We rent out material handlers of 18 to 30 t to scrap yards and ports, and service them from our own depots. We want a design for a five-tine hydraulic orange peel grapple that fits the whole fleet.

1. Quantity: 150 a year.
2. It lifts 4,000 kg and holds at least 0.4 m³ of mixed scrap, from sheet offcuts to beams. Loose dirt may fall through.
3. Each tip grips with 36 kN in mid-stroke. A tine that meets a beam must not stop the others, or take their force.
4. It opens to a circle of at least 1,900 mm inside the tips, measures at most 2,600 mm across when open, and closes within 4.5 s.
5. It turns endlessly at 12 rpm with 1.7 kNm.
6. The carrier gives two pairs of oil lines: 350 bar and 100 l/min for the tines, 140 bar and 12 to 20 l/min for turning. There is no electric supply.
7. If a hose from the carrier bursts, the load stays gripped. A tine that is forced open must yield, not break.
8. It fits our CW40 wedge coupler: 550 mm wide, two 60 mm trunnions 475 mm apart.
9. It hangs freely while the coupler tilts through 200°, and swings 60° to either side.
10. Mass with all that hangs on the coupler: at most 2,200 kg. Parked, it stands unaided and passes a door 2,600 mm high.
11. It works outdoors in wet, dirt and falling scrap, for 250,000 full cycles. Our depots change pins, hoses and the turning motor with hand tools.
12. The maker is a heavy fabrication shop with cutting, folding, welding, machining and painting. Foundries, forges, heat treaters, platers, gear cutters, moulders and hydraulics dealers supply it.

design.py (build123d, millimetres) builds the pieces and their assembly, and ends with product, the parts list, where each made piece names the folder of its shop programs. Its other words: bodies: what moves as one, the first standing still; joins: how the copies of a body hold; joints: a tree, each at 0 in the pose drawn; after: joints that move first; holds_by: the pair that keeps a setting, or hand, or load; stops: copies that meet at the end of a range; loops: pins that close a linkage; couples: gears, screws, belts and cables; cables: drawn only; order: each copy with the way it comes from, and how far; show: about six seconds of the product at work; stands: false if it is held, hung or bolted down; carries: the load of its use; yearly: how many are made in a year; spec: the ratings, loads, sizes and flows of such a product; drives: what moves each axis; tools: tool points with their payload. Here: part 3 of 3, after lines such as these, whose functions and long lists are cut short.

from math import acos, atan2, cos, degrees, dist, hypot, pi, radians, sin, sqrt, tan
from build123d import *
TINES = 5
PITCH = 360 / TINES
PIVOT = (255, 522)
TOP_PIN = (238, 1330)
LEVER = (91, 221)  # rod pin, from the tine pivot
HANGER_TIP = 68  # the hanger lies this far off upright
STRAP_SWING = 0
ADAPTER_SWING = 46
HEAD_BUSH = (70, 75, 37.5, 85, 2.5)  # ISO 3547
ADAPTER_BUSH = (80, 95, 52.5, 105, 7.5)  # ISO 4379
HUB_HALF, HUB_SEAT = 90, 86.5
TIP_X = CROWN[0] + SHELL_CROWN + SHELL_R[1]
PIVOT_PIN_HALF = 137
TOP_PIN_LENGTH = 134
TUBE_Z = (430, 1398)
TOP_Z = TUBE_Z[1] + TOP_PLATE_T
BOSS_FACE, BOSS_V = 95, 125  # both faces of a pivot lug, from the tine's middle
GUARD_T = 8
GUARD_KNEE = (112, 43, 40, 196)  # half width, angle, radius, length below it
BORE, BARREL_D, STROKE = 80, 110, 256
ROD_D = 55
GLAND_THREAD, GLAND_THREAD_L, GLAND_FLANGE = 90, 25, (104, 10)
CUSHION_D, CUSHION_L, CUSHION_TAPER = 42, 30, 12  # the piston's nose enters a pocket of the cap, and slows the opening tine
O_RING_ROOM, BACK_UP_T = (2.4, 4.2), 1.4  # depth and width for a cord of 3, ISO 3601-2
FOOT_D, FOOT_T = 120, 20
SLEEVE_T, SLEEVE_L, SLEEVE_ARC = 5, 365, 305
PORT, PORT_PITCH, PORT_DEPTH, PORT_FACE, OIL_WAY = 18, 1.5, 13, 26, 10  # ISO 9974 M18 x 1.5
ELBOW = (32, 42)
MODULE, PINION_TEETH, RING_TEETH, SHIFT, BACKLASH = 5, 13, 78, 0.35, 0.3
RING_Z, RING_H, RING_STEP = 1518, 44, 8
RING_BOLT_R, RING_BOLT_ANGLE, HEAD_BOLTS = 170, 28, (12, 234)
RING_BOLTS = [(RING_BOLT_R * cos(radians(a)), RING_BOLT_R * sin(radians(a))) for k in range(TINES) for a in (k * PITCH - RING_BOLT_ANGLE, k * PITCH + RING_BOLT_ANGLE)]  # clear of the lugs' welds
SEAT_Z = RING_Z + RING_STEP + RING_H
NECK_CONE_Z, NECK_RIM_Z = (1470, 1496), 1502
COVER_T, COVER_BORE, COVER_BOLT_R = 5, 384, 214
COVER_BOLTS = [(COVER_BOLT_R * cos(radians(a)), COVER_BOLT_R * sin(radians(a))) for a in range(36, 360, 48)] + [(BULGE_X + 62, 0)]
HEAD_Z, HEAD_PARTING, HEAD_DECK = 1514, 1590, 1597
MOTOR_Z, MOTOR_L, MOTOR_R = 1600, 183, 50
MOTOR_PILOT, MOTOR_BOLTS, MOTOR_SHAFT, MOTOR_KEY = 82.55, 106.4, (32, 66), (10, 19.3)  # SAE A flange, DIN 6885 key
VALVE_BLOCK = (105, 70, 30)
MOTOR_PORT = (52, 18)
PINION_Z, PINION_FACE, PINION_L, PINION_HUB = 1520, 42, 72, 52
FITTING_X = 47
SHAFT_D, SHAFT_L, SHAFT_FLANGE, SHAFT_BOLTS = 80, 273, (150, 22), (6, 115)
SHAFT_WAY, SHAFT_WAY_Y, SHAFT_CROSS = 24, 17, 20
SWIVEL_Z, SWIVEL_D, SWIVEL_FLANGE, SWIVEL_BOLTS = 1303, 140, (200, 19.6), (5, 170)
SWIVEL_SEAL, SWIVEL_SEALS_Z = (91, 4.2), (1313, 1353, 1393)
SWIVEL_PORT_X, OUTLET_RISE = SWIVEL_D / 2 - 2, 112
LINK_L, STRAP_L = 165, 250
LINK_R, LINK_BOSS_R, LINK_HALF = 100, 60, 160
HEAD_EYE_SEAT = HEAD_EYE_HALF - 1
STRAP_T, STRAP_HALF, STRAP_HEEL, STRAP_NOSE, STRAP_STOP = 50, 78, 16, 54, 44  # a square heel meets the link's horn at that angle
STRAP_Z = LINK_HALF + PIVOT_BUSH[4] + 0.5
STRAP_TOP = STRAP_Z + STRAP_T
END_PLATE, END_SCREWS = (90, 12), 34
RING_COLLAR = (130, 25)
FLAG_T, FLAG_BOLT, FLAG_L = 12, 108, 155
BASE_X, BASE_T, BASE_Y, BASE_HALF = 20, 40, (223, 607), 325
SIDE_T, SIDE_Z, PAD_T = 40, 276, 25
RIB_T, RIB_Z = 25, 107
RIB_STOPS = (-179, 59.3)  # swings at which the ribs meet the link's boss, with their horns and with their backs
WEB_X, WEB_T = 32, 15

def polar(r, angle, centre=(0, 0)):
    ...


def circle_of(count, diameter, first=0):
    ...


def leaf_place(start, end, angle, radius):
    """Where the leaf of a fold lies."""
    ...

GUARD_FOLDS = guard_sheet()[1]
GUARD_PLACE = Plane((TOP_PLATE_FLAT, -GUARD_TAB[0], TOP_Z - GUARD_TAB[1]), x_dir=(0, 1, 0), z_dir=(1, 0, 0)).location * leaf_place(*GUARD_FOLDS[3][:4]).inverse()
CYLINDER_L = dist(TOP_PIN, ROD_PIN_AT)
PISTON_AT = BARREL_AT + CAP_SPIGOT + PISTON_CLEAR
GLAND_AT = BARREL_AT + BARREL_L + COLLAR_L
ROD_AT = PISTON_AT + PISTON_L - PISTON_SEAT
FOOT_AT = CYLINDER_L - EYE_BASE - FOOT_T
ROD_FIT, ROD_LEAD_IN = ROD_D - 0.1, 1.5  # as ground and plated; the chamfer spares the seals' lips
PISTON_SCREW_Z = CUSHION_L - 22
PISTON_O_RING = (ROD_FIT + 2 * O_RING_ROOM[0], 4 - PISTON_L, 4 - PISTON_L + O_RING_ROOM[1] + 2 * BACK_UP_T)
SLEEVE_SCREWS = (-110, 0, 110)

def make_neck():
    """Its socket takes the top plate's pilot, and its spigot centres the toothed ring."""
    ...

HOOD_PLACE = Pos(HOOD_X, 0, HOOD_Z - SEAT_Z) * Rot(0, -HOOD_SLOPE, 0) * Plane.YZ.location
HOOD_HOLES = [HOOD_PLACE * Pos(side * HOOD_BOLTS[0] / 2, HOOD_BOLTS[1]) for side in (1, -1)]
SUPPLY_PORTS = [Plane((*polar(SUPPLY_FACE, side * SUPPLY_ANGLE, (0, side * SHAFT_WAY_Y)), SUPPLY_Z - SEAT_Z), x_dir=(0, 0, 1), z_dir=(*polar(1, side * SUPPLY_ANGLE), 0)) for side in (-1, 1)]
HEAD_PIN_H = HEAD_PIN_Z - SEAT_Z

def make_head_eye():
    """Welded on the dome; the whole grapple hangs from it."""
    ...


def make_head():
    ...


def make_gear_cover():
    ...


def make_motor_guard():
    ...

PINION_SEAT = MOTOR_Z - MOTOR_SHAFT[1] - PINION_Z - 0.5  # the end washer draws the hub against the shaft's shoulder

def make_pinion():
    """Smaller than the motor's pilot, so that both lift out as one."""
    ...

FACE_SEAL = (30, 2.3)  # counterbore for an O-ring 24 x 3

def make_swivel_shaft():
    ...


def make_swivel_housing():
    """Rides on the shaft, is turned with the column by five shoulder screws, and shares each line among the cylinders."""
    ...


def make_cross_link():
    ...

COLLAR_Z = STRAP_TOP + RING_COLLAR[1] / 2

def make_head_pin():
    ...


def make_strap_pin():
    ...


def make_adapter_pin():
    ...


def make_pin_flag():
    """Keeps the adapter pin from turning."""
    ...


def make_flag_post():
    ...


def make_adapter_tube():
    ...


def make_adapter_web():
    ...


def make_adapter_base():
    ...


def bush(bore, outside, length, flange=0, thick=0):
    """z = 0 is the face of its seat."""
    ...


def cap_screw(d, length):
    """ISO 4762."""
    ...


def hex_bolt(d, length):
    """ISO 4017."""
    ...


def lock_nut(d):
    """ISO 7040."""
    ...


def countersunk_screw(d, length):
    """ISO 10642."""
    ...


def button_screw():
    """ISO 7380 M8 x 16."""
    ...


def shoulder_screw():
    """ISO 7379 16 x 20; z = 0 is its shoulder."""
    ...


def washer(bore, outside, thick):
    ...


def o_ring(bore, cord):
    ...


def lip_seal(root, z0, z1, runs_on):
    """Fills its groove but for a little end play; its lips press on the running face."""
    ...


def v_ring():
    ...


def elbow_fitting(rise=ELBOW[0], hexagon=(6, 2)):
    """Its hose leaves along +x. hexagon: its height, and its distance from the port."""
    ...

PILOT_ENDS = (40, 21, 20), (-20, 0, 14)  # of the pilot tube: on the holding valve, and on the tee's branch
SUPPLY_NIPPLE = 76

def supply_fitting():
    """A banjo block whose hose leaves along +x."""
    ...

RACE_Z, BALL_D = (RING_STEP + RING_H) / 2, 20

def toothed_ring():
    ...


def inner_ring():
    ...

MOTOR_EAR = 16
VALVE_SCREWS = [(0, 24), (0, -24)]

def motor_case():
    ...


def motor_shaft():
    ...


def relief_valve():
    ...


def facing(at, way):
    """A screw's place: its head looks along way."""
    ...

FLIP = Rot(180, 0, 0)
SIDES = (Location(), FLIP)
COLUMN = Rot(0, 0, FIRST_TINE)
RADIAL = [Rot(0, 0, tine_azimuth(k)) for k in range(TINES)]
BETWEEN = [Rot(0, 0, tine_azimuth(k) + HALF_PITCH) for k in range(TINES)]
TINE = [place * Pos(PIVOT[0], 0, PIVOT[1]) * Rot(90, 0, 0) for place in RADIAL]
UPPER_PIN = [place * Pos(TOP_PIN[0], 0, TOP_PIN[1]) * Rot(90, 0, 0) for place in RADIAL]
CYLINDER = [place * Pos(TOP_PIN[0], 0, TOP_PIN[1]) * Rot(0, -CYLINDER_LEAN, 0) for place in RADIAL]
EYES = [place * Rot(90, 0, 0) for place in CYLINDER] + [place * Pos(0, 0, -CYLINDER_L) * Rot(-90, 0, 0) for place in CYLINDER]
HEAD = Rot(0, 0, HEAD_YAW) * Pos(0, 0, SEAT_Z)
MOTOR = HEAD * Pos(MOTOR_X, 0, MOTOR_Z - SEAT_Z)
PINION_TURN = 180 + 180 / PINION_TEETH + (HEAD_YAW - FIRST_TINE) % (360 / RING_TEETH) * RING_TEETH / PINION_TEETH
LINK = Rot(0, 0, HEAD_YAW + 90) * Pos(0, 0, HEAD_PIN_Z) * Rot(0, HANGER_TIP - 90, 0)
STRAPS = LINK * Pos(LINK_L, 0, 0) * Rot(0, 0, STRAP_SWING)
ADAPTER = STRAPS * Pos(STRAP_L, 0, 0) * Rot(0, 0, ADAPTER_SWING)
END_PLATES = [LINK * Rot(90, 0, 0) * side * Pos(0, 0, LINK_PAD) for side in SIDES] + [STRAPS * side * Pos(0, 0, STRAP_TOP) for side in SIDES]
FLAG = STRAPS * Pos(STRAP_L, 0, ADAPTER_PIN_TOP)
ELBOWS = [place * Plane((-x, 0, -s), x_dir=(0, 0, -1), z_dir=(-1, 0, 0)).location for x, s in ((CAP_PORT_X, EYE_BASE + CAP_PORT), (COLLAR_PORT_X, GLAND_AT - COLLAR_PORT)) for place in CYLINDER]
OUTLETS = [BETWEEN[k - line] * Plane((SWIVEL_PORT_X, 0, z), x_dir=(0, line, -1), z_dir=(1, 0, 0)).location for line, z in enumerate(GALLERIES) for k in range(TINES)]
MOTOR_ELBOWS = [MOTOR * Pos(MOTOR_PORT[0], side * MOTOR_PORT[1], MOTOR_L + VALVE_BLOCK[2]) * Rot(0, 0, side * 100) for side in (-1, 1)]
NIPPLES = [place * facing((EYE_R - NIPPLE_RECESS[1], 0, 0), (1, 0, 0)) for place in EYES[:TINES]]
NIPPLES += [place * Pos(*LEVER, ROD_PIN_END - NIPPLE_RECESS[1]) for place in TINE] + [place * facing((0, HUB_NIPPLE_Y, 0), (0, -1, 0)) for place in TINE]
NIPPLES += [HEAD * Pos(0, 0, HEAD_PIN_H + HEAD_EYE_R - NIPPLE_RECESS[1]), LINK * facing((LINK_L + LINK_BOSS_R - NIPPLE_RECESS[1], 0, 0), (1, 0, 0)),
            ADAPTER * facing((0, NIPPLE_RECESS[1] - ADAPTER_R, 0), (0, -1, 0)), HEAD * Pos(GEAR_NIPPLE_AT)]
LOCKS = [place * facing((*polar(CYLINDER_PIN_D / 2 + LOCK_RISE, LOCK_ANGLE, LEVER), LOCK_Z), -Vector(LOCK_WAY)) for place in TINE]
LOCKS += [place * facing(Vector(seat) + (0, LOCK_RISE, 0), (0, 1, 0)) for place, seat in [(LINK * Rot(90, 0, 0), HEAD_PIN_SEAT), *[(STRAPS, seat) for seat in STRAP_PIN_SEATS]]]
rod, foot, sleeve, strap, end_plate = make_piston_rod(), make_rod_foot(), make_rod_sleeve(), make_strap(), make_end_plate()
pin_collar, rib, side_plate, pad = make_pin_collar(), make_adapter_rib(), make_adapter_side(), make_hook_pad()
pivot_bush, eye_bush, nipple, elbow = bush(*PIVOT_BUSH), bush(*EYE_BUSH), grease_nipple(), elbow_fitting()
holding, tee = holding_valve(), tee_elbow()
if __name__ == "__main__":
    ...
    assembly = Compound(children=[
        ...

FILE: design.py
        *[at * Pos(0, 0, sum(PISTON_O_RING[1:]) / 2 - PISTON_AT) * o_ring(54, 3) for at in CYLINDER],  # Piston O-ring
        *[at * Pos(0, 0, z - PISTON_AT) * washer(ROD_FIT, PISTON_O_RING[0], BACK_UP_T) for at in CYLINDER for z in (PISTON_O_RING[1], PISTON_O_RING[2] - BACK_UP_T)],  # Piston back-up ring
        *[at * Pos(0, 0, PISTON_SCREW_Z - PISTON_AT) * cap_screw(20, 90) for at in CYLINDER],  # Piston screw
        *[at * Pos(0, 0, -ROD_AT) * rod for at in CYLINDER],  # Piston rod
        *[at * Pos(0, 0, -FOOT_AT) * foot for at in CYLINDER],  # Rod foot
        *[at * Pos(0, 0, -FOOT_AT - FOOT_T) * sleeve for at in CYLINDER],  # Rod sleeve
        *[at * facing((*polar(FOOT_D / 2 + SLEEVE_T, a), -FOOT_AT - FOOT_T / 2), (*polar(1, a), 0)) * button_screw() for at in CYLINDER for a in SLEEVE_SCREWS],  # Sleeve screw
        *[at * holding for at in ELBOWS[:TINES]],  # Holding valve
        *[at * tee for at in ELBOWS[TINES:]],  # Tee elbow
        *[at * elbow for at in MOTOR_ELBOWS],  # Elbow
        *[at * nipple for at in NIPPLES],  # Grease nipple
        COLUMN * Pos(0, 0, TOP_Z) * make_swivel_housing(),  # Swivel housing-1
        *[Pos(0, 0, z) * lip_seal(SWIVEL_SEAL[0], -SWIVEL_SEAL[1] / 2, SWIVEL_SEAL[1] / 2, SHAFT_D) for z in SWIVEL_SEALS_Z],  # Swivel seal
        *[at * elbow_fitting(OUTLET_RISE, (22, 72)) for at in OUTLETS],  # Outlet fitting
        *[COLUMN * Pos(x, y, TOP_Z) * shoulder_screw() for x, y in circle_of(*SWIVEL_BOLTS)],  # Swivel screw
        COLUMN * Pos(0, 0, TOP_Z) * make_neck(),  # Neck-1
        Pos(0, 0, NECK_RIM_Z) * v_ring(),  # V-ring-1
        COLUMN * Pos(0, 0, RING_Z) * toothed_ring(),  # Toothed ring-1
        *[COLUMN * Pos(x, y, TUBE_Z[1]) * FLIP * hex_bolt(16, 150) for x, y in RING_BOLTS],  # Neck bolt
        HEAD * make_head(),  # Head-1
        HEAD * Pos(0, 0, HEAD_PIN_H) * Plane.YZ.location * make_head_eye(),  # Head eye-1
        HEAD * Pos(0, 0, RING_Z - SEAT_Z) * inner_ring(),  # Inner ring-1
        *[HEAD * Pos(x, y, -RING_H) * FLIP * cap_screw(16, 70) for x, y in circle_of(*HEAD_BOLTS)],  # Ring screw
        HEAD * make_swivel_shaft(),  # Swivel shaft-1
        *[HEAD * Pos(0, side * SHAFT_WAY_Y, -FACE_SEAL[1] / 2) * o_ring(24, 3) for side in (-1, 1)],  # Face O-ring
        *[HEAD * Pos(x, y, -SHAFT_FLANGE[1]) * FLIP * cap_screw(12, 40) for x, y in circle_of(*SHAFT_BOLTS)],  # Shaft screw
        HEAD * Pos(0, 0, HEAD_Z - COVER_T - SEAT_Z) * make_gear_cover(),  # Gear cover-1
        *[HEAD * Pos(x, y, HEAD_Z - COVER_T - SEAT_Z) * FLIP * countersunk_screw(6, 16) for x, y in COVER_BOLTS],  # Cover screw
        MOTOR * motor_case(),  # Motor-1
        MOTOR * Rot(0, 0, PINION_TURN) * motor_shaft(),  # Motor shaft-1
        *[MOTOR * Pos(0, side * MOTOR_BOLTS / 2, MOTOR_EAR) * cap_screw(12, 30) for side in (1, -1)],  # Motor screw
        MOTOR * Pos(0, 0, PINION_Z - MOTOR_Z) * Rot(0, 0, PINION_TURN) * make_pinion(),  # Pinion-1
        MOTOR * Pos(0, 0, PINION_Z + PINION_SEAT - MOTOR_Z) * FLIP * washer(9, 40, 5),  # Pinion washer-1
        MOTOR * Pos(0, 0, PINION_Z + PINION_SEAT - 5 - MOTOR_Z) * FLIP * cap_screw(8, 20),  # Pinion screw-1
        MOTOR * Pos(0, 0, MOTOR_L) * relief_valve(),  # Relief valve-1
        *[MOTOR * Pos(x, y, MOTOR_L + VALVE_BLOCK[2]) * cap_screw(8, 45) for x, y in VALVE_SCREWS],  # Valve screw
        *[HEAD * port.location * supply_fitting() for port in SUPPLY_PORTS],  # Banjo
        HEAD * HOOD_PLACE * make_motor_guard(),  # Motor guard-1
        *[HEAD * at * Pos(0, 0, GUARD_T) * washer(13, 24, 2.5) for at in HOOD_HOLES],  # Washer
        *[HEAD * at * Pos(0, 0, GUARD_T + 2.5) * hex_bolt(12, 25) for at in HOOD_HOLES],  # Hood bolt
        *[LINK * Rot(90, 0, 0) * side * Pos(0, 0, HEAD_EYE_SEAT) * bush(*HEAD_BUSH) for side in SIDES],  # Head bush
        LINK * make_cross_link(),  # Cross link-1
        LINK * Rot(90, 0, 0) * make_head_pin(),  # Head pin-1
        *[LINK * side * Pos(LINK_L, 0, LINK_HALF) * pivot_bush for side in SIDES],  # Pivot bush
        *[STRAPS * Pos(0, 0, z) * strap for z in (STRAP_Z, -STRAP_TOP)],  # Strap
        STRAPS * make_strap_pin(),  # Strap pin-1
        *[at * end_plate for at in END_PLATES],  # End plate
        STRAPS * Pos(STRAP_L, 0, 0) * make_adapter_pin(),  # Adapter pin-1
        *[STRAPS * side * Pos(STRAP_L, 0, STRAP_TOP) * pin_collar for side in SIDES],  # Pin collar
        FLAG * make_pin_flag(),  # Pin flag-1
        *[at * Pos(side * END_SCREWS / 2, 0, FLAG_T) * countersunk_screw(10, 30) for at in END_PLATES + [FLAG] for side in (1, -1)],  # End screw
        STRAPS * Pos(STRAP_L - FLAG_BOLT, 0, STRAP_TOP) * make_flag_post(),  # Flag post-1
        FLAG * Pos(-FLAG_BOLT, 0, FLAG_T) * hex_bolt(12, 60),  # Flag bolt-1
        STRAPS * facing((STRAP_L, RING_COLLAR[0] / 2, -COLLAR_Z), (0, 1, 0)) * hex_bolt(12, 150),  # Collar bolt-1
        STRAPS * facing((STRAP_L, -RING_COLLAR[0] / 2, -COLLAR_Z), (0, -1, 0)) * lock_nut(12),  # Collar nut-1
        ADAPTER * make_adapter_tube(),  # Adapter tube-1
        *[ADAPTER * side * Pos(0, 0, LINK_HALF) * bush(*ADAPTER_BUSH) for side in SIDES],  # Adapter bush
        *[ADAPTER * Pos(0, 0, z) * rib for z in (RIB_Z, -RIB_Z - RIB_T)],  # Adapter rib
        ADAPTER * Pos(WEB_X, 0, 0) * Plane.YZ.location * make_adapter_web(),  # Adapter web-1
        ADAPTER * Pos(BASE_X, 0, 0) * Plane.YZ.location * make_adapter_base(),  # Adapter base-1
        *[ADAPTER * Pos(0, 0, z) * side_plate for z in (SIDE_Z, -SIDE_Z - SIDE_T)],  # Adapter side
        *[ADAPTER * Pos(0, 0, z) * pad for z in (SIDE_Z + SIDE_T, -SIDE_Z - SIDE_T - PAD_T)],  # Hook pad
    ])


# ================================================================ The product
def spot(place, x=0, y=0, z=0):
    return [round(v, 3) for v in (place * Pos(x, y, z)).position]


def way(place, x=0, y=0, z=0):
    return [round(v, 6) for v in ((place * Pos(x, y, z)).position - place.position).normalized()]


def copies(name, last, first=1):
    return [f"{name}-{n}" for n in range(first, last + 1)]


def share(name, k, each=1, skip=0):
    """The copies that belong to tine k."""
    return copies(name, skip + (k + 1) * each, skip + k * each + 1)


def put(names, place, towards, travel):
    return {"put": names if isinstance(names, list) else [names], "from": way(place, *towards), "travel": travel}


def thread(d, pitch, at, along, depth, male=False):
    return {"male": male, "d": d, "pitch": pitch, "from": list(at), "to": list(Vector(at) + Vector(along) * depth)}


def made(name, material, finish, *threads):
    return name, {"folder": name.lower().replace(" ", "_"), "material": material, "finish": finish, **({"threads": list(threads)} if threads else {})}


def bought(name, material, finish, *threads, **more):
    return {"bought": name, "material": material, "finish": finish, **({"threads": list(threads)} if threads else {}), **more}


S355, CAST, ALLOY, IRON, WEAR = "structural steel S355", "cast steel", "alloy steel 42CrMo4", "ductile iron", "wear steel 450 HB"
RED, RUST, BROWN, GREY, BARE, ZINC = "#b0596a paint", "#b0704e paint", "#6f5c4a paint", "#8d8580 paint", "steel", "zinc steel"
X, Y, Z, BACK, DOWN = (1, 0, 0), (0, 1, 0), (0, 0, 1), (-1, 0, 0), (0, 0, -1)
FLOOR = Location()
PORT_STUD = thread(PORT, PORT_PITCH, (0, 0, 0), DOWN, PORT_DEPTH - 2, True)
SUPPLY_STUD = thread(27, 2, (0, 0, 0), DOWN, 16, True)
SLEWING_RING = "four-point ball slewing ring 200 x 397 x 52, outer teeth m5 z78, sealed and greased for life"
# The pinion loads the shaft with 10 kN, 59 from the flange
ORBITAL_MOTOR = "disc-valve orbital hydraulic motor 160 cm3, 140 bar, 305 N m, SAE A flange, 32 mm keyed shaft in tapered roller bearings for 14 kN side load"


def lever_angle(length):
    """Between the lever and the line to the upper pin, for this length of cylinder."""
    a, b = hypot(*LEVER), dist(PIVOT, TOP_PIN)
    return degrees(acos((a * a + b * b - length * length) / (2 * a * b)))


CLOSED = round(lever_angle(CYLINDER_L + STROKE) - lever_angle(CYLINDER_L), 2)
BAR = 350
PUSH = BAR / 10 * pi * BORE**2 / 4
TIP_ARM = round(hypot(TIP_X, PIVOT[1]))
GRIP, LIFT, TURN = 36000, 4000, 1700  # N at a tip in mid-stroke, kg, N m
HANGER_RANGE, STRAP_RANGE, ADAPTER_RANGE = (-2 * HANGER_TIP, 0), (-STRAP_STOP, STRAP_STOP), [round(swing - ADAPTER_SWING, 1) for swing in RIB_STOPS]


def tine_bodies(k):
    one = lambda *names: [f"{name}-{k + 1}" for name in names]
    return {
        f"tine {k + 1}": one("Tine hub", "Spine", "Shell", "Tip", "Rod pin", "Lock screw") + share("Pivot bush", k, 2) + share("Grease nipple", k, skip=5) + share("Grease nipple", k, skip=10),
        f"barrel {k + 1}": one("Barrel cap", "Barrel", "Barrel collar", "Cylinder eye", "Gland", "Gland O-ring", "Gland back-up ring", "Rod seal", "Wiper", "Holding valve", "Tee elbow", "Grease nipple")
        + share("Eye bush", k, 2),
        f"rod {k + 1}": one("Piston rod", "Piston", "Piston seal", "Piston O-ring", "Piston screw", "Rod foot", "Rod eye", "Rod sleeve") + share("Sleeve screw", k, 3)
        + share("Piston back-up ring", k, 2) + share("Eye bush", k, 2, 10)}


def tine_joins(k):
    # The welds are MAG fillets of 5 to 10 throat, with bevel welds at hub, tip and rod and a full V at each end of the barrel; no bead is drawn
    n = k + 1
    welds = [("Tine hub", "Spine"), ("Spine", "Shell"), ("Spine", "Tip"), ("Shell", "Tip"), ("Barrel cap", "Barrel"), ("Barrel", "Barrel collar"), ("Barrel cap", "Cylinder eye"),
             ("Rod foot", "Piston rod"), ("Rod foot", "Rod eye"), ("Foot boss", "Guard rest"), ("Foot boss", "Stop bar"), ("Far lug", "Lug collar")]
    joins = [[f"{a}-{n}", f"{b}-{n}", "weld"] for a, b in welds] + [[f"Foot boss-{n}", to, "weld"] for to in ("Column tube-1", "Bottom plate-1", f"Stop bar-{n % TINES + 1}")]
    joins += [[f"{lug}-{n}", to, "weld"] for lug in ("Cylinder lug", "Far lug") for to in ("Column tube-1", "Top plate-1")]
    seats = [(f"Tine hub-{n}", share("Pivot bush", k, 2)), (f"Cylinder eye-{n}", share("Eye bush", k, 2)), (f"Rod eye-{n}", share("Eye bush", k, 2, 10))]
    return joins + [[bush, seat, "press"] for seat, bushes in seats for bush in bushes]


def tine_joints(k):
    n, across = k + 1, way(RADIAL[k], y=1)
    return [{"name": f"tine {n}", "type": "hinge", "on": "column", "moves": f"tine {n}", "at": spot(TINE[k]), "axis": across, "range": [0, CLOSED]},
            {"name": f"barrel {n}", "type": "hinge", "on": "column", "moves": f"barrel {n}", "at": spot(CYLINDER[k]), "axis": across},
            {"name": f"rod {n}", "type": "slide", "on": f"barrel {n}", "moves": f"rod {n}", "at": spot(CYLINDER[k], z=-GLAND_AT), "axis": way(CYLINDER[k], z=-1), "range": [0, STROKE]}]


def bush_steps(names, place, travel=70):
    return [put(names[0], place, Z, travel), put(names[1], place, DOWN, travel)]

def cylinder_steps(k):
    n, at, top, low = k + 1, CYLINDER[k], EYES[k], EYES[k + TINES]
    up, down = lambda name, far: put(name, at, Z, far), lambda name, far: put(name, at, DOWN, far)
    gland = [{"put": [f"Gland-{n}"]}, up(f"Gland back-up ring-{n}", 70), up(f"Gland O-ring-{n}", 70), down(f"Rod seal-{n}", 40), down(f"Wiper-{n}", 20)]
    piston = [{"put": [f"Piston-{n}"]}, up(f"Piston seal-{n}", 50 + CUSHION_L), down(f"Piston back-up ring-{2 * n}", 20), down(f"Piston O-ring-{n}", 20), down(f"Piston back-up ring-{2 * n - 1}", 20)]
    rod = [{"put": [f"Rod foot-{n}"]}, up(f"Piston rod-{n}", 20), down(f"Rod eye-{n}", 20), *bush_steps(share("Eye bush", k, 2, 10), low),
           {"group": f"gland {n}", "steps": gland}, up(f"@gland {n}", 400), {"group": f"piston {n}", "steps": piston}, up(f"@piston {n}", 25), up(f"Piston screw-{n}", 90 + CUSHION_L)]
    cylinder = [{"put": [f"Barrel-{n}"]}, up(f"Barrel cap-{n}", 20), down(f"Barrel collar-{n}", 25), up(f"Cylinder eye-{n}", 20), *bush_steps(share("Eye bush", k, 2), top),
                put(f"Grease nipple-{n}", top, X, 30), {"group": f"rod {n}", "steps": rod}, down(f"@rod {n}", 420), down(f"Rod sleeve-{n}", 490),
                *[put(screw, at, (*polar(1, a), 0), 25) for screw, a in zip(share("Sleeve screw", k, 3), SLEEVE_SCREWS)], put([f"Holding valve-{n}", f"Tee elbow-{n}"], at, BACK, 40)]
    return [{"group": f"cylinder {n}", "steps": cylinder}, put(f"@cylinder {n}", RADIAL[k], X, 300),
            {"put": [f"Top pin-{n}"], "path": [[v * (TOP_PIN_LENGTH + 2) for v in way(UPPER_PIN[k], z=1)], [v * 250 for v in way(BETWEEN[k - 1], x=1)]]},
            put(f"Cross screw-{n}", RADIAL[k], X, 70)]


def tine_steps(k):
    n, at = k + 1, TINE[k]
    tine = [{"put": [f"Spine-{n}"]}, put(f"Tine hub-{n}", at, Z, 2 * HUB_HALF), put(f"Shell-{n}", at, (-1, -1.5, 0), 600), put(f"Tip-{n}", at, (0, -1, 0), 20),
            *bush_steps(share("Pivot bush", k, 2), at), put(f"Grease nipple-{n + 10}", at, (0, -1, 0), 40)]
    return [{"group": f"tine {n}", "steps": tine}, put(f"@tine {n}", at, (1, -1, 0), 350),
            {"put": [f"Pivot pin-{n}"], "path": [[v * (PIVOT_PIN_HALF + BOSS_V + 1) for v in way(at, z=-1)], [v * 130 for v in way(at, x=1)], [0, 0, -300]]},
            put(f"Rod pin-{n}", at, DOWN, 115), put(f"Lock screw-{n}", LOCKS[k], Z, 60), put(f"Grease nipple-{n + 5}", at, Z, 30)]


def guard_steps(k):
    n, at = k + 1, BETWEEN[k]
    # The guard is stood in its notch, and swung up under the lugs
    notch = spot(at * GUARD_PLACE * leaf_place(*GUARD_FOLDS[2][:4]), GUARD_KNEE[0], GUARD_KNEE[3], GUARD_T / 2)
    return [put(f"Keeper-{n}", at, X, 110), put(share("Keeper bolt", k, 2), at, X, 90),
            {"put": [f"Column guard-{n}"], "turn": {"at": notch, "axis": way(at, y=1), "angle": 10}, "path": [[v * 30 for v in way(at, 3, 0, 4)], [v * 200 for v in way(at, x=1)]]},
            put(f"Clamp bar-{n}", at, X, 20), put(share("Guard bolt", k, 2), at, X, 45)]


def end_steps(n):
    return [put(f"End plate-{n}", END_PLATES[n - 1], Z, 20), put(share("End screw", n - 1, 2), END_PLATES[n - 1], Z, 35)]


LINK_STEPS = [{"put": ["Cross link-1"]}, *bush_steps(copies("Pivot bush", 12, 11), LINK), put("Grease nipple-17", LINK, X, 30)]
HEAD_STEPS = [
    {"put": ["Head-1"]}, put("Head eye-1", FLOOR, Z, 20), *bush_steps(copies("Head bush", 2), LINK * Rot(90, 0, 0)), put("Grease nipple-16", FLOOR, Z, 30),
    {"group": "link", "steps": LINK_STEPS}, put("@link", LINK, X, 300), put("Head pin-1", LINK, Y, 180), put("Lock screw-6", LINK, Z, 85), *end_steps(1), *end_steps(2),
    put(["Inner ring-1", "Toothed ring-1"], FLOOR, DOWN, 80), put(copies("Ring screw", HEAD_BOLTS[0]), FLOOR, DOWN, 90),
    {"group": "swivel shaft", "steps": [{"put": ["Swivel shaft-1"]}, put(copies("Face O-ring", 2), FLOOR, Z, 10)]}, put("@swivel shaft", FLOOR, DOWN, 80), put(copies("Shaft screw", SHAFT_BOLTS[0]), FLOOR, DOWN, 275),
    {"group": "motor", "steps": [{"put": ["Motor-1", "Motor shaft-1"]}, put("Pinion-1", FLOOR, DOWN, 60), put("Pinion washer-1", FLOOR, DOWN, 40), put("Pinion screw-1", FLOOR, DOWN, 60)]},
    put("@motor", FLOOR, Z, 140), put(copies("Motor screw", 2), FLOOR, Z, 200), put("Grease nipple-19", FLOOR, Z, 20),
    put("Gear cover-1", FLOOR, DOWN, 235), put(copies("Cover screw", len(COVER_BOLTS)), FLOOR, DOWN, 25),
    put("Relief valve-1", FLOOR, Z, 30), put(copies("Valve screw", 2), FLOOR, Z, 60), put(copies("Elbow", 2), FLOOR, Z, 30),
    *[put(f"Banjo-{n}", HEAD * port.location, Z, 60) for n, port in enumerate(SUPPLY_PORTS, 1)],
    put("Motor guard-1", HEAD, X, 180), put(copies("Washer", 2), HEAD * HOOD_PLACE, Z, 10), put(copies("Hood bolt", 2), HEAD * HOOD_PLACE, Z, 35)]
ADAPTER_STEPS = [
    {"put": ["Adapter base-1"]}, put(copies("Adapter side", 2), ADAPTER, X, 30), put("Hook pad-1", ADAPTER, Z, 20), put("Hook pad-2", ADAPTER, DOWN, 20), put(copies("Adapter rib", 2), ADAPTER, BACK, 60),
    put("Adapter web-1", ADAPTER, BACK, 160), put("Adapter tube-1", ADAPTER, (*polar(1, -65), 0), 120), *bush_steps(copies("Adapter bush", 2), ADAPTER), put("Grease nipple-18", ADAPTER, (0, -1, 0), 30)]
ORDER = [
    {"put": ["Column tube-1"]}, put("Top plate-1", FLOOR, Z, 20), put("Bottom plate-1", FLOOR, DOWN, 20),
    *[put(f"Foot boss-{k + 1}", BETWEEN[k], X, 120) for k in range(TINES)], *[put(f"Stop bar-{k + 1}", FLOOR, Z, 60) for k in range(TINES)],
    *[step for k in range(TINES) for step in (put(f"Guard rest-{k + 1}", FLOOR, Z, 20), put([f"Cylinder lug-{k + 1}", f"Far lug-{k + 1}"], RADIAL[k], X, 110), put(f"Lug collar-{k + 1}", UPPER_PIN[k], DOWN, 20))],
    {"group": "swivel", "steps": [{"put": ["Swivel housing-1"]}, *[put(f"Swivel seal-{n}", FLOOR, Z, 140) for n in (1, 2, 3)]]},
    put("@swivel", FLOOR, Z, 170), put(copies("Swivel screw", SWIVEL_BOLTS[0]), FLOOR, Z, 60), put("Neck-1", FLOOR, Z, 50), put("V-ring-1", FLOOR, Z, 30),
    {"group": "head", "steps": HEAD_STEPS}, put("@head", FLOOR, Z, 245),
    *[{"put": [f"Neck bolt-{n + 1}"], "path": [[0, 0, -155], [v * 200 for v in way(COLUMN, x, y)]]} for n, (x, y) in enumerate(RING_BOLTS)],
    *[put(f"Outlet fitting-{n + 1}", at, Z, 90) for n, at in enumerate(OUTLETS)],
    *[step for k in range(TINES) for step in cylinder_steps(k)], *[step for k in range(TINES) for step in tine_steps(k)], *[step for k in range(TINES) for step in guard_steps(k)],
    *[step for n, up in ((1, Z), (2, DOWN)) for step in ({"group": f"strap {n}", "steps": [{"put": [f"Strap-{n}"]}, put(f"Pin collar-{n}", LINK, up, 20)]}, put(f"@strap {n}", STRAPS, X, 150))],
    put("Strap pin-1", LINK, Z, 450), put(copies("Lock screw", 8, 7), STRAPS, Y, 65), *end_steps(3), *end_steps(4),
    {"group": "adapter", "steps": ADAPTER_STEPS}, put("@adapter", ADAPTER, (1, 1, 0), 300), put("Adapter pin-1", LINK, Z, 520), put("Flag post-1", LINK, Z, 35), put("Pin flag-1", LINK, Z, 20),
    put(copies("End screw", 10, 9), LINK, Z, 35), put("Flag bolt-1", LINK, Z, 70), put("Collar bolt-1", STRAPS, (0, 1, 0), 155), put("Collar nut-1", STRAPS, (0, -1, 0), 30)]


GRIP_HOSE, TURN_HOSE, WRAP_PITCH, HOSE_BEND, FERRULE_L = "#77746e rubber", "#4b5158 rubber", 25, 66, 35


def lying(point, along):
    """A point of a parked hose: below the top plate it lies on the column."""
    return ["head" if point.Z > TUBE_Z[1] else "column", [round(v, 1) for v in point], [round(v, 3) for v in along.normalized()]]


def hose(d, start, route, finish):
    """From a fitting on the head through points (radius, azimuth, height): the hose, the seam of its spiral wrap, its bare ferrules and its coupling."""
    course = Spline([tuple(start[0])] + [(*polar(r, a), z) for r, a, z in route], tangents=[tuple(start[1]), DOWN], tangent_scalars=[1, 1])
    places = lambda step: [(course @ (k / count), course % (k / count)) for count in [round(course.length / step)] for k in range(count + 1)]
    yield {"d": d, "finish": finish, "through": [lying(*place) for place in places(100)]}
    seam, out = [], Vector(Y)
    for point, along in places(WRAP_PITCH / 4)[6:-30]:
        out = along.cross(out).normalized()
        seam.append(lying(point + out * d / 2, along * WRAP_PITCH + along.cross(out) * pi * d))
    yield {"d": 3, "finish": "#35332f plastic", "through": seam}
    if finish == TURN_HOSE:
        yield {"d": d + 1, "finish": ZINC, "through": [lying(*place) for place in places(FERRULE_L)[:2]]}
    end, down = course @ 1, Vector(DOWN)
    for size, top, bottom in ((0.95 * d + 3, 0, 50), (0.6 * d, 50, 85), (d + 8, 85, 130)):
        yield {"d": size, "finish": ZINC, "through": [lying(end + down * top, down), lying(end + down * bottom, down)]}


def supply_end(place, x, z):
    return spot(place, x, 0, z), way(place, x=1)


def cylinder_hoses(k):
    """From the outlets behind the guards on either side; each hangs in a loop below its fitting, which takes up the barrel's swing."""
    barrel, at, x, z = f"barrel {k + 1}", RADIAL[k], 182, 1160
    loop = [["column", spot(at, x, 2 * HOSE_BEND, z), DOWN], [barrel, spot(at, x, HOSE_BEND, z - HOSE_BEND), way(at, y=-1)], [barrel, spot(at, x, 0, z), way(CYLINDER[k], z=1)]]
    bow = [["column", spot(at, 174.5, -66, height), DOWN] for height in (1296, 1150)]
    bow += [[barrel, spot(at, 158, -102, 845), DOWN], [barrel, spot(at, 200, -50, 772), way(at, 4, 5, 0)]]
    for line, course in enumerate((loop, bow)):
        outlet, elbow = OUTLETS[line * TINES + k], ELBOWS[line * TINES + k]
        yield {"d": 17, "finish": "black rubber", "through": [
            ["column", spot(outlet, ELBOW[1], 0, OUTLET_RISE), way(outlet, x=1)], *course, [barrel, spot(elbow, ELBOW[1], 0, ELBOW[0]), way(elbow, x=-1)]]}
    # The tube that opens the holding valve and takes its relief's oil
    yield {"d": 8, "finish": ZINC, "through": [[barrel, spot(fitting, *end), way(CYLINDER[k], z=-1)] for fitting, end in zip((ELBOWS[k], ELBOWS[k + TINES]), PILOT_ENDS)]}


# Supply, all from the carrier, whose spring-centred valves and lock lever stop every drive; there are no wires, boards or sensors.
#   Grip, 350 bar, 100 l/min: two DN19 hoses > two banjos > head > swivel > ten compact DN10 hoses, 420 bar > five cylinders in parallel, each with a holding valve on its cap.
#     Opening returns 190 l/min, 38 through each holding valve. A tine that is prised open yields at 380 bar: its valve's relief spills the trapped oil into the opening line.
#   Turn, 140 bar, 12 l/min: two DN10 hoses > cross-port relief valve > orbital motor > pinion, 13 to 78.
CABLES = [
    *hose(35, supply_end(HEAD * SUPPLY_PORTS[0].location, SUPPLY_NIPPLE, FITTING_X),
         [(228, 230, 1862), (320, 222, 1905), (426, 218, 1840), (485, 216, 1700), (475, 212, 1530), (420, 205, 1295), (400, 202, 1075), (420, 208, 930), (425, 224, 830), (420, 240, 795),
          (385, 268, 778), (430, 296, 806), (490, 312, 810), (540, 327, 735), (550, 328, 620)], GRIP_HOSE),
    *hose(35, supply_end(HEAD * SUPPLY_PORTS[1].location, SUPPLY_NIPPLE, FITTING_X),
         [(235, 318, 1862), (320, 309, 1900), (425, 299, 1805), (450, 293, 1680), (420, 286, 1534), (365, 274, 1379), (360, 250, 1220), (440, 222, 1085), (470, 198, 990), (480, 174, 880),
          (490, 146, 770), (490, 130, 560), (478, 126, 300), (473, 124, 140)], GRIP_HOSE),
    *hose(22, supply_end(MOTOR_ELBOWS[0], ELBOW[1], ELBOW[0]),
         [(275, 240, 1825), (320, 224, 1729), (394, 215, 1569), (409, 212, 1377), (385, 218, 1223), (400, 227, 1075), (425, 232, 912), (455, 242, 815), (425, 256, 760), (405, 275, 765),
          (455, 296, 835), (505, 312, 845), (520, 332, 730), (520, 326, 520), (527, 324, 350)], TURN_HOSE),
    *hose(22, supply_end(MOTOR_ELBOWS[1], ELBOW[1], ELBOW[0]),
         [(345, 300, 1810), (395, 296, 1690), (385, 286, 1545), (332, 272, 1390), (345, 248, 1250), (425, 221, 1115), (455, 197, 1020), (470, 172, 905), (520, 148, 760), (515, 140, 520),
          (505, 140, 280), (502, 141, 140)], TURN_HOSE),
    *[line for k in range(TINES) for line in cylinder_hoses(k)]]

# Through head and swivel, and from each holding valve and tee into its end of the barrel
FLOWS = [{"of": "hydraulic oil", "bar": BAR, "in": spot(HEAD * port.location, SUPPLY_NIPPLE - 3, 0, FITTING_X), "out": spot(OUTLETS[line * TINES], ELBOW[1] - 3, 0, OUTLET_RISE), "bore": 9} for line, port in enumerate(SUPPLY_PORTS)]
FLOWS += [{"of": "hydraulic oil", "bar": BAR, "in": spot(ELBOWS[line * TINES + k], ELBOW[1] - 3, 0, ELBOW[0]), "out": spot(CYLINDER[k], *room), "bore": 9}
          for line, room in enumerate(((0, 0, CUSHION_L + 2 - PISTON_AT), ((BORE + ROD_D) / 4, 0, 180 - GLAND_AT))) for k in range(TINES)]

EVERY_ROD = lambda stroke: {f"rod {k + 1}": stroke for k in range(TINES)}

product = {
    "name": "Five-tine hydraulic orange peel grapple",
    "yearly": 150,
    "pieces": {
        **dict([
            made("Tine hub", S355, RUST), made("Spine", CAST, RUST), made("Shell", WEAR, RUST),
            made("Tip", ALLOY, "#c9a584 paint"),
            *[made(f"{name} pin", ALLOY, "blackened steel") for name in ("Pivot", "Rod", "Top", "Head", "Strap", "Adapter")],
            *[made(name, CAST, BROWN) for name in ("Foot boss", "Neck", "Cross link")],
            made("Head", CAST, GREY, *[thread(27, 2, port.origin, -port.z_dir, 20) for port in SUPPLY_PORTS]),
            *[made(name, S355, BROWN) for name in ("Column tube", "Bottom plate", "Top plate", "Guard rest", "Stop bar", "Cylinder lug", "Far lug", "Lug collar", "Clamp bar", "Keeper", "Gear cover", "Strap", "End plate",
                                                   "Pin flag", "Pin collar", "Flag post", "Adapter tube", "Adapter rib", "Adapter web", "Adapter base", "Adapter side", "Hook pad", "Rod foot")],
            made("Column guard", S355, RED), made("Motor guard", S355, RED), made("Rod sleeve", S355, "#8f755b paint"),
            made("Head eye", S355, GREY), made("Cylinder eye", S355, GREY), made("Rod eye", S355, GREY), made("Barrel cap", S355, "#c9c6bf paint"),
            made("Barrel", S355, "#c9c6bf paint"), made("Barrel collar", S355, "#c9c6bf paint", thread(GLAND_THREAD, 2, (0, 0, 0), Z, GLAND_THREAD_L - 5)),
            made("Gland", IRON, BARE, thread(GLAND_THREAD, 2, (0, 0, 5), Z, 16, True)), made("Piston", IRON, BARE), made("Piston rod", "steel C45", "chrome"),
            made("Swivel shaft", ALLOY, BARE), made("Swivel housing", IRON, BARE), made("Pinion", "case-hardening steel 16MnCr5", BARE)]),
        "Pivot bush": bought("flanged bronze bush 60x75x60, flange 83x7.5", "phosphor bronze", "bronze"),
        "Head bush": bought("flanged wrapped bronze bush 70x75x40, flange 85x2.5", "phosphor bronze", "bronze"),
        "Adapter bush": bought("flanged bronze bush 80x95x60, flange 105x7.5", "phosphor bronze", "bronze"),
        "Eye bush": bought("hardened steel bush 45x55x20 with grease grooves", "case-hardening steel 16MnCr5", BARE),
        "Toothed ring": bought(SLEWING_RING, ALLOY, BARE, *[thread(16, 2, (x, y, 0), Z, RING_H) for x, y in RING_BOLTS], grams=16000),
        "Inner ring": bought(SLEWING_RING, ALLOY, BARE, grams=11000),
        "Motor": bought(ORBITAL_MOTOR, "cast iron", "black paint", *[thread(8, 1.25, (x, y, MOTOR_L), DOWN, 18) for x, y in VALVE_SCREWS], grams=10000),
        "Motor shaft": bought(ORBITAL_MOTOR, ALLOY, BARE, thread(8, 1.25, (0, 0, -MOTOR_SHAFT[1]), Z, 20), grams=1000),
        "Relief valve": bought("cross-port relief valve block, 140 bar, motor mounted", S355, ZINC,
                               *[thread(PORT, PORT_PITCH, (MOTOR_PORT[0], side * MOTOR_PORT[1], VALVE_BLOCK[2]), DOWN, PORT_DEPTH + 2) for side in (1, -1)], grams=1600),
        "Holding valve": bought("pilot-operated check valve with overload relief set to 380 bar, banjo mounted M18x1.5, 420 bar, 60 l/min", S355, ZINC, PORT_STUD, grams=1200),
        "Tee elbow": bought("swivel elbow fitting M18x1.5 with a branch for an 8 mm tube, 420 bar", S355, ZINC, PORT_STUD),
        "Banjo": bought("banjo fitting M27x2, 420 bar", S355, ZINC, SUPPLY_STUD, grams=1300),
        "Elbow": bought("swivel elbow fitting M18x1.5, 420 bar", S355, ZINC, PORT_STUD),
        "Outlet fitting": bought("extra long swivel elbow fitting M18x1.5, 420 bar", S355, ZINC, PORT_STUD),
        "Grease nipple": bought("grease nipple DIN 71412 A M6", S355, ZINC, thread(6, 1, (0, 0, 0), DOWN, 5, True)),
        "Piston seal": bought("compact piston seal 80x66x22 with guide rings", "rubber NBR", "black rubber"),
        "Rod seal": bought("rod seal 55x65x8", "TPU", "#2a5fa8 plastic"),
        "Wiper": bought("wiper ring 55x63x8, for a seat to ISO 6195 A", "rubber NBR", "black rubber"),
        "Gland back-up ring": bought("back-up ring 80.2x85x1.4, 90 Shore A", "rubber NBR", "black rubber"),
        "Piston back-up ring": bought("back-up ring 54.9x59.7x1.4, 90 Shore A", "rubber NBR", "black rubber"),
        "Swivel seal": bought("rotary swivel seal 80x91x4.2", "TPU", "#2a5fa8 plastic"),
        "V-ring": bought("V-ring seal, narrow type L, for a 376 shaft", "rubber NBR", "black rubber"),
        "Swivel screw": bought("shoulder screw ISO 7379 16x20, M12", ALLOY, "blackened steel", thread(12, 1.75, (0, 0, 0), DOWN, 18, True)),
        "Pinion washer": bought("shaft end washer 9x40x5", S355, ZINC),
        # Screws are grade 10.9; they and the glands are set with threadlocker, which stands as no join
        **{name: {"bought": size} for name, size in {
            "Gland O-ring": "ORING 80x3", "Piston O-ring": "ORING 54x3", "Face O-ring": "ORING 24x3", "Guard bolt": "ISO4017 M12x35", "Keeper bolt": "ISO4762 M12x70", "Cross screw": "ISO4762 M10x30",
            "Lock screw": "ISO4026 M12x30", "Piston screw": "ISO4762 M20x90", "Sleeve screw": "ISO7380 M8x16", "Neck bolt": "ISO4017 M16x150",
            "Ring screw": "ISO4762 M16x70", "Shaft screw": "ISO4762 M12x40", "Cover screw": "ISO10642 M6x16", "Motor screw": "ISO4762 M12x30", "Pinion screw": "ISO4762 M8x20",
            "Valve screw": "ISO4762 M8x45", "Washer": "ISO7089 M12", "Hood bolt": "ISO4017 M12x25", "End screw": "ISO10642 M10x30", "Flag bolt": "ISO4017 M12x60",
            "Collar bolt": "ISO4017 M12x150", "Collar nut": "ISO7040 M12"}.items()}},
    "bodies": {
        "head": ["Head-1"],
        "column": ["Column tube-1", "Bottom plate-1", "Top plate-1", "Swivel housing-1", "Neck-1", "V-ring-1", "Toothed ring-1"]
        + [copy for name in ("Foot boss", "Guard rest", "Stop bar", "Cylinder lug", "Far lug", "Lug collar", "Column guard", "Clamp bar", "Pivot pin", "Keeper", "Top pin", "Cross screw", "Swivel screw")
           for copy in copies(name, TINES)]
        + [copy for name in ("Keeper bolt", "Guard bolt", "Outlet fitting", "Neck bolt") for copy in copies(name, 2 * TINES)] + copies("Swivel seal", 3),
        "pinion": ["Pinion-1", "Motor shaft-1", "Pinion washer-1", "Pinion screw-1"],
        **{name: body for k in range(TINES) for name, body in tine_bodies(k).items()},
        "link": ["Cross link-1", "Head pin-1", "Lock screw-6", "Grease nipple-17"] + copies("Pivot bush", 12, 11) + copies("End plate", 2) + copies("End screw", 4),
        "straps": ["Strap pin-1", "Adapter pin-1", "Pin flag-1", "Flag post-1", "Flag bolt-1", "Collar bolt-1", "Collar nut-1"] + copies("Strap", 2) + copies("Pin collar", 2) + copies("End plate", 4, 3) + copies("End screw", 10, 5)
        + copies("Lock screw", 8, 7),
        "adapter": ["Adapter tube-1", "Adapter web-1", "Adapter base-1", "Grease nipple-18"] + [copy for name in ("Adapter bush", "Adapter rib", "Adapter side", "Hook pad") for copy in copies(name, 2)]},
    "joins": [
        ["Head eye-1", "Head-1", "weld"], ["Top plate-1", "Column tube-1", "weld"], ["Bottom plate-1", "Column tube-1", "weld"], ["Adapter web-1", "Adapter tube-1", "weld"], ["Adapter web-1", "Adapter base-1", "weld"],
        *[join for k in range(TINES) for join in tine_joins(k)],
        *[join for n in (1, 2) for join in (
            [f"Head bush-{n}", "Head eye-1", "press"], [f"Pivot bush-{n + 10}", "Cross link-1", "press"], [f"Adapter bush-{n}", "Adapter tube-1", "press"], [f"Pin collar-{n}", f"Strap-{n}", "weld"],
            [f"Adapter rib-{n}", "Adapter tube-1", "weld"], [f"Adapter rib-{n}", "Adapter base-1", "weld"], [f"Adapter rib-{n}", "Adapter web-1", "weld"],
            [f"Adapter side-{n}", "Adapter base-1", "weld"], [f"Hook pad-{n}", f"Adapter side-{n}", "weld"])]],
    "joints": [
        {"name": "rotator", "type": "hinge", "on": "head", "moves": "column", "at": [0, 0, RING_Z + RACE_Z], "axis": Z},
        {"name": "pinion", "type": "hinge", "on": "head", "moves": "pinion", "at": spot(MOTOR), "axis": Z},
        *[joint for k in range(TINES) for joint in tine_joints(k)],
        # The hanger is a free pendulum that the hanging grab draws upright
        {"name": "head pin", "type": "hinge", "on": "head", "moves": "link", "at": spot(LINK), "axis": way(LINK, y=1), "range": HANGER_RANGE, "holds_by": "load"},
        {"name": "strap pin", "type": "hinge", "on": "link", "moves": "straps", "at": spot(STRAPS), "axis": way(LINK, z=1), "range": STRAP_RANGE, "holds_by": "load", "after": {"head pin": -HANGER_TIP, "adapter pin": -ADAPTER_SWING}},
        {"name": "adapter pin", "type": "hinge", "on": "straps", "moves": "adapter", "at": spot(ADAPTER), "axis": way(LINK, z=1), "range": ADAPTER_RANGE, "holds_by": "load", "after": {"head pin": -HANGER_TIP}}],
    # A tine opens against its stop bar, and shuts to the end of the stroke; the link's horns and the ribs' stop the hanger
    "stops": [{"joint": f"{joint} {n}", "at": at, "between": [f"{moving}-{n}", f"{still}-{n}"]}
              for n in range(1, TINES + 1) for joint, far in (("rod", STROKE), ("tine", CLOSED)) for at, moving, still in ((0, "Spine", "Stop bar"), (far, "Piston", "Gland"))]
    + [{"joint": "head pin", "at": at, "between": ["Cross link-1", "Head-1"]} for at in HANGER_RANGE]
    + [{"joint": "strap pin", "at": at, "between": ["Strap-1", "Cross link-1"]} for at in STRAP_RANGE]
    + [{"joint": "adapter pin", "at": at, "between": ["Adapter rib-1", "Cross link-1"]} for at in ADAPTER_RANGE],
    "loops": [{"between": [f"rod {k + 1}", f"tine {k + 1}"], "at": spot(TINE[k], *LEVER), "axis": way(RADIAL[k], y=1)} for k in range(TINES)],
    "couples": [{"follows": "pinion", "drive": "rotator", "ratio": -RING_TEETH / PINION_TEETH, "between": ["Pinion-1", "Toothed ring-1"]}],
    # A cylinder's rating is its push; it pulls 93 kN. Trapped oil holds every drive, and the five rods share one flow
    "drives": [{"joint": "rotator", "by": ["Motor-1", "Motor shaft-1"], "rated": TURN, "peak": 1800, "speed": 72},
               *[{"joint": f"rod {n}", "by": [f"Barrel-{n}", f"Piston-{n}"], "rated": round(PUSH, -3), "peak": round(PUSH, -3), "speed": 66} for n in range(1, TINES + 1)]],
    # The load lies in the five shells
    "tools": [{"on": f"Tip-{k + 1}", "at": spot(TINE[k], TIP_X + 15, -PIVOT[1] + 10), "payload_kg": LIFT / TINES} for k in range(TINES)],
    "carries": [{"on": copies("Shell", TINES), "newtons": 10 * LIFT}],
    "stands": False,  # at work it hangs from the carrier, though parked it stands on its tips
    "cables": CABLES,
    "order": ORDER,
    "show": [{"move": {"head pin": -HANGER_TIP, "strap pin": -STRAP_SWING, "adapter pin": -ADAPTER_SWING}, "seconds": 1.2}, {"move": EVERY_ROD(STROKE), "seconds": 1.8},
             {"move": {"rotator": PITCH, "strap pin": 15, "adapter pin": -ADAPTER_SWING - 15}, "seconds": 1.2}, {"move": EVERY_ROD(0), "seconds": 1.5},
             {"move": {"rotator": 0, "strap pin": 0, "adapter pin": -ADAPTER_SWING}, "seconds": 1}],
    "spec": {"grams": 1680000, "flows": FLOWS,
             "loads": [{"in": copy, "bar": BAR} for copy in ("Barrel-1", "Swivel housing-1")] + [{"on": "Tip-1", "newtons": round(PUSH * hypot(*LEVER) / TIP_ARM), "way": way(RADIAL[0], x=1)}, {"joint": "rotator", "newton_metres": TURN}],
             "work": [{"drive": "rod 1", "by": "fluid", "out": "tine 1", "travel": int(CLOSED), "newtons": GRIP * TIP_ARM, "rated": round(PUSH)}]}}
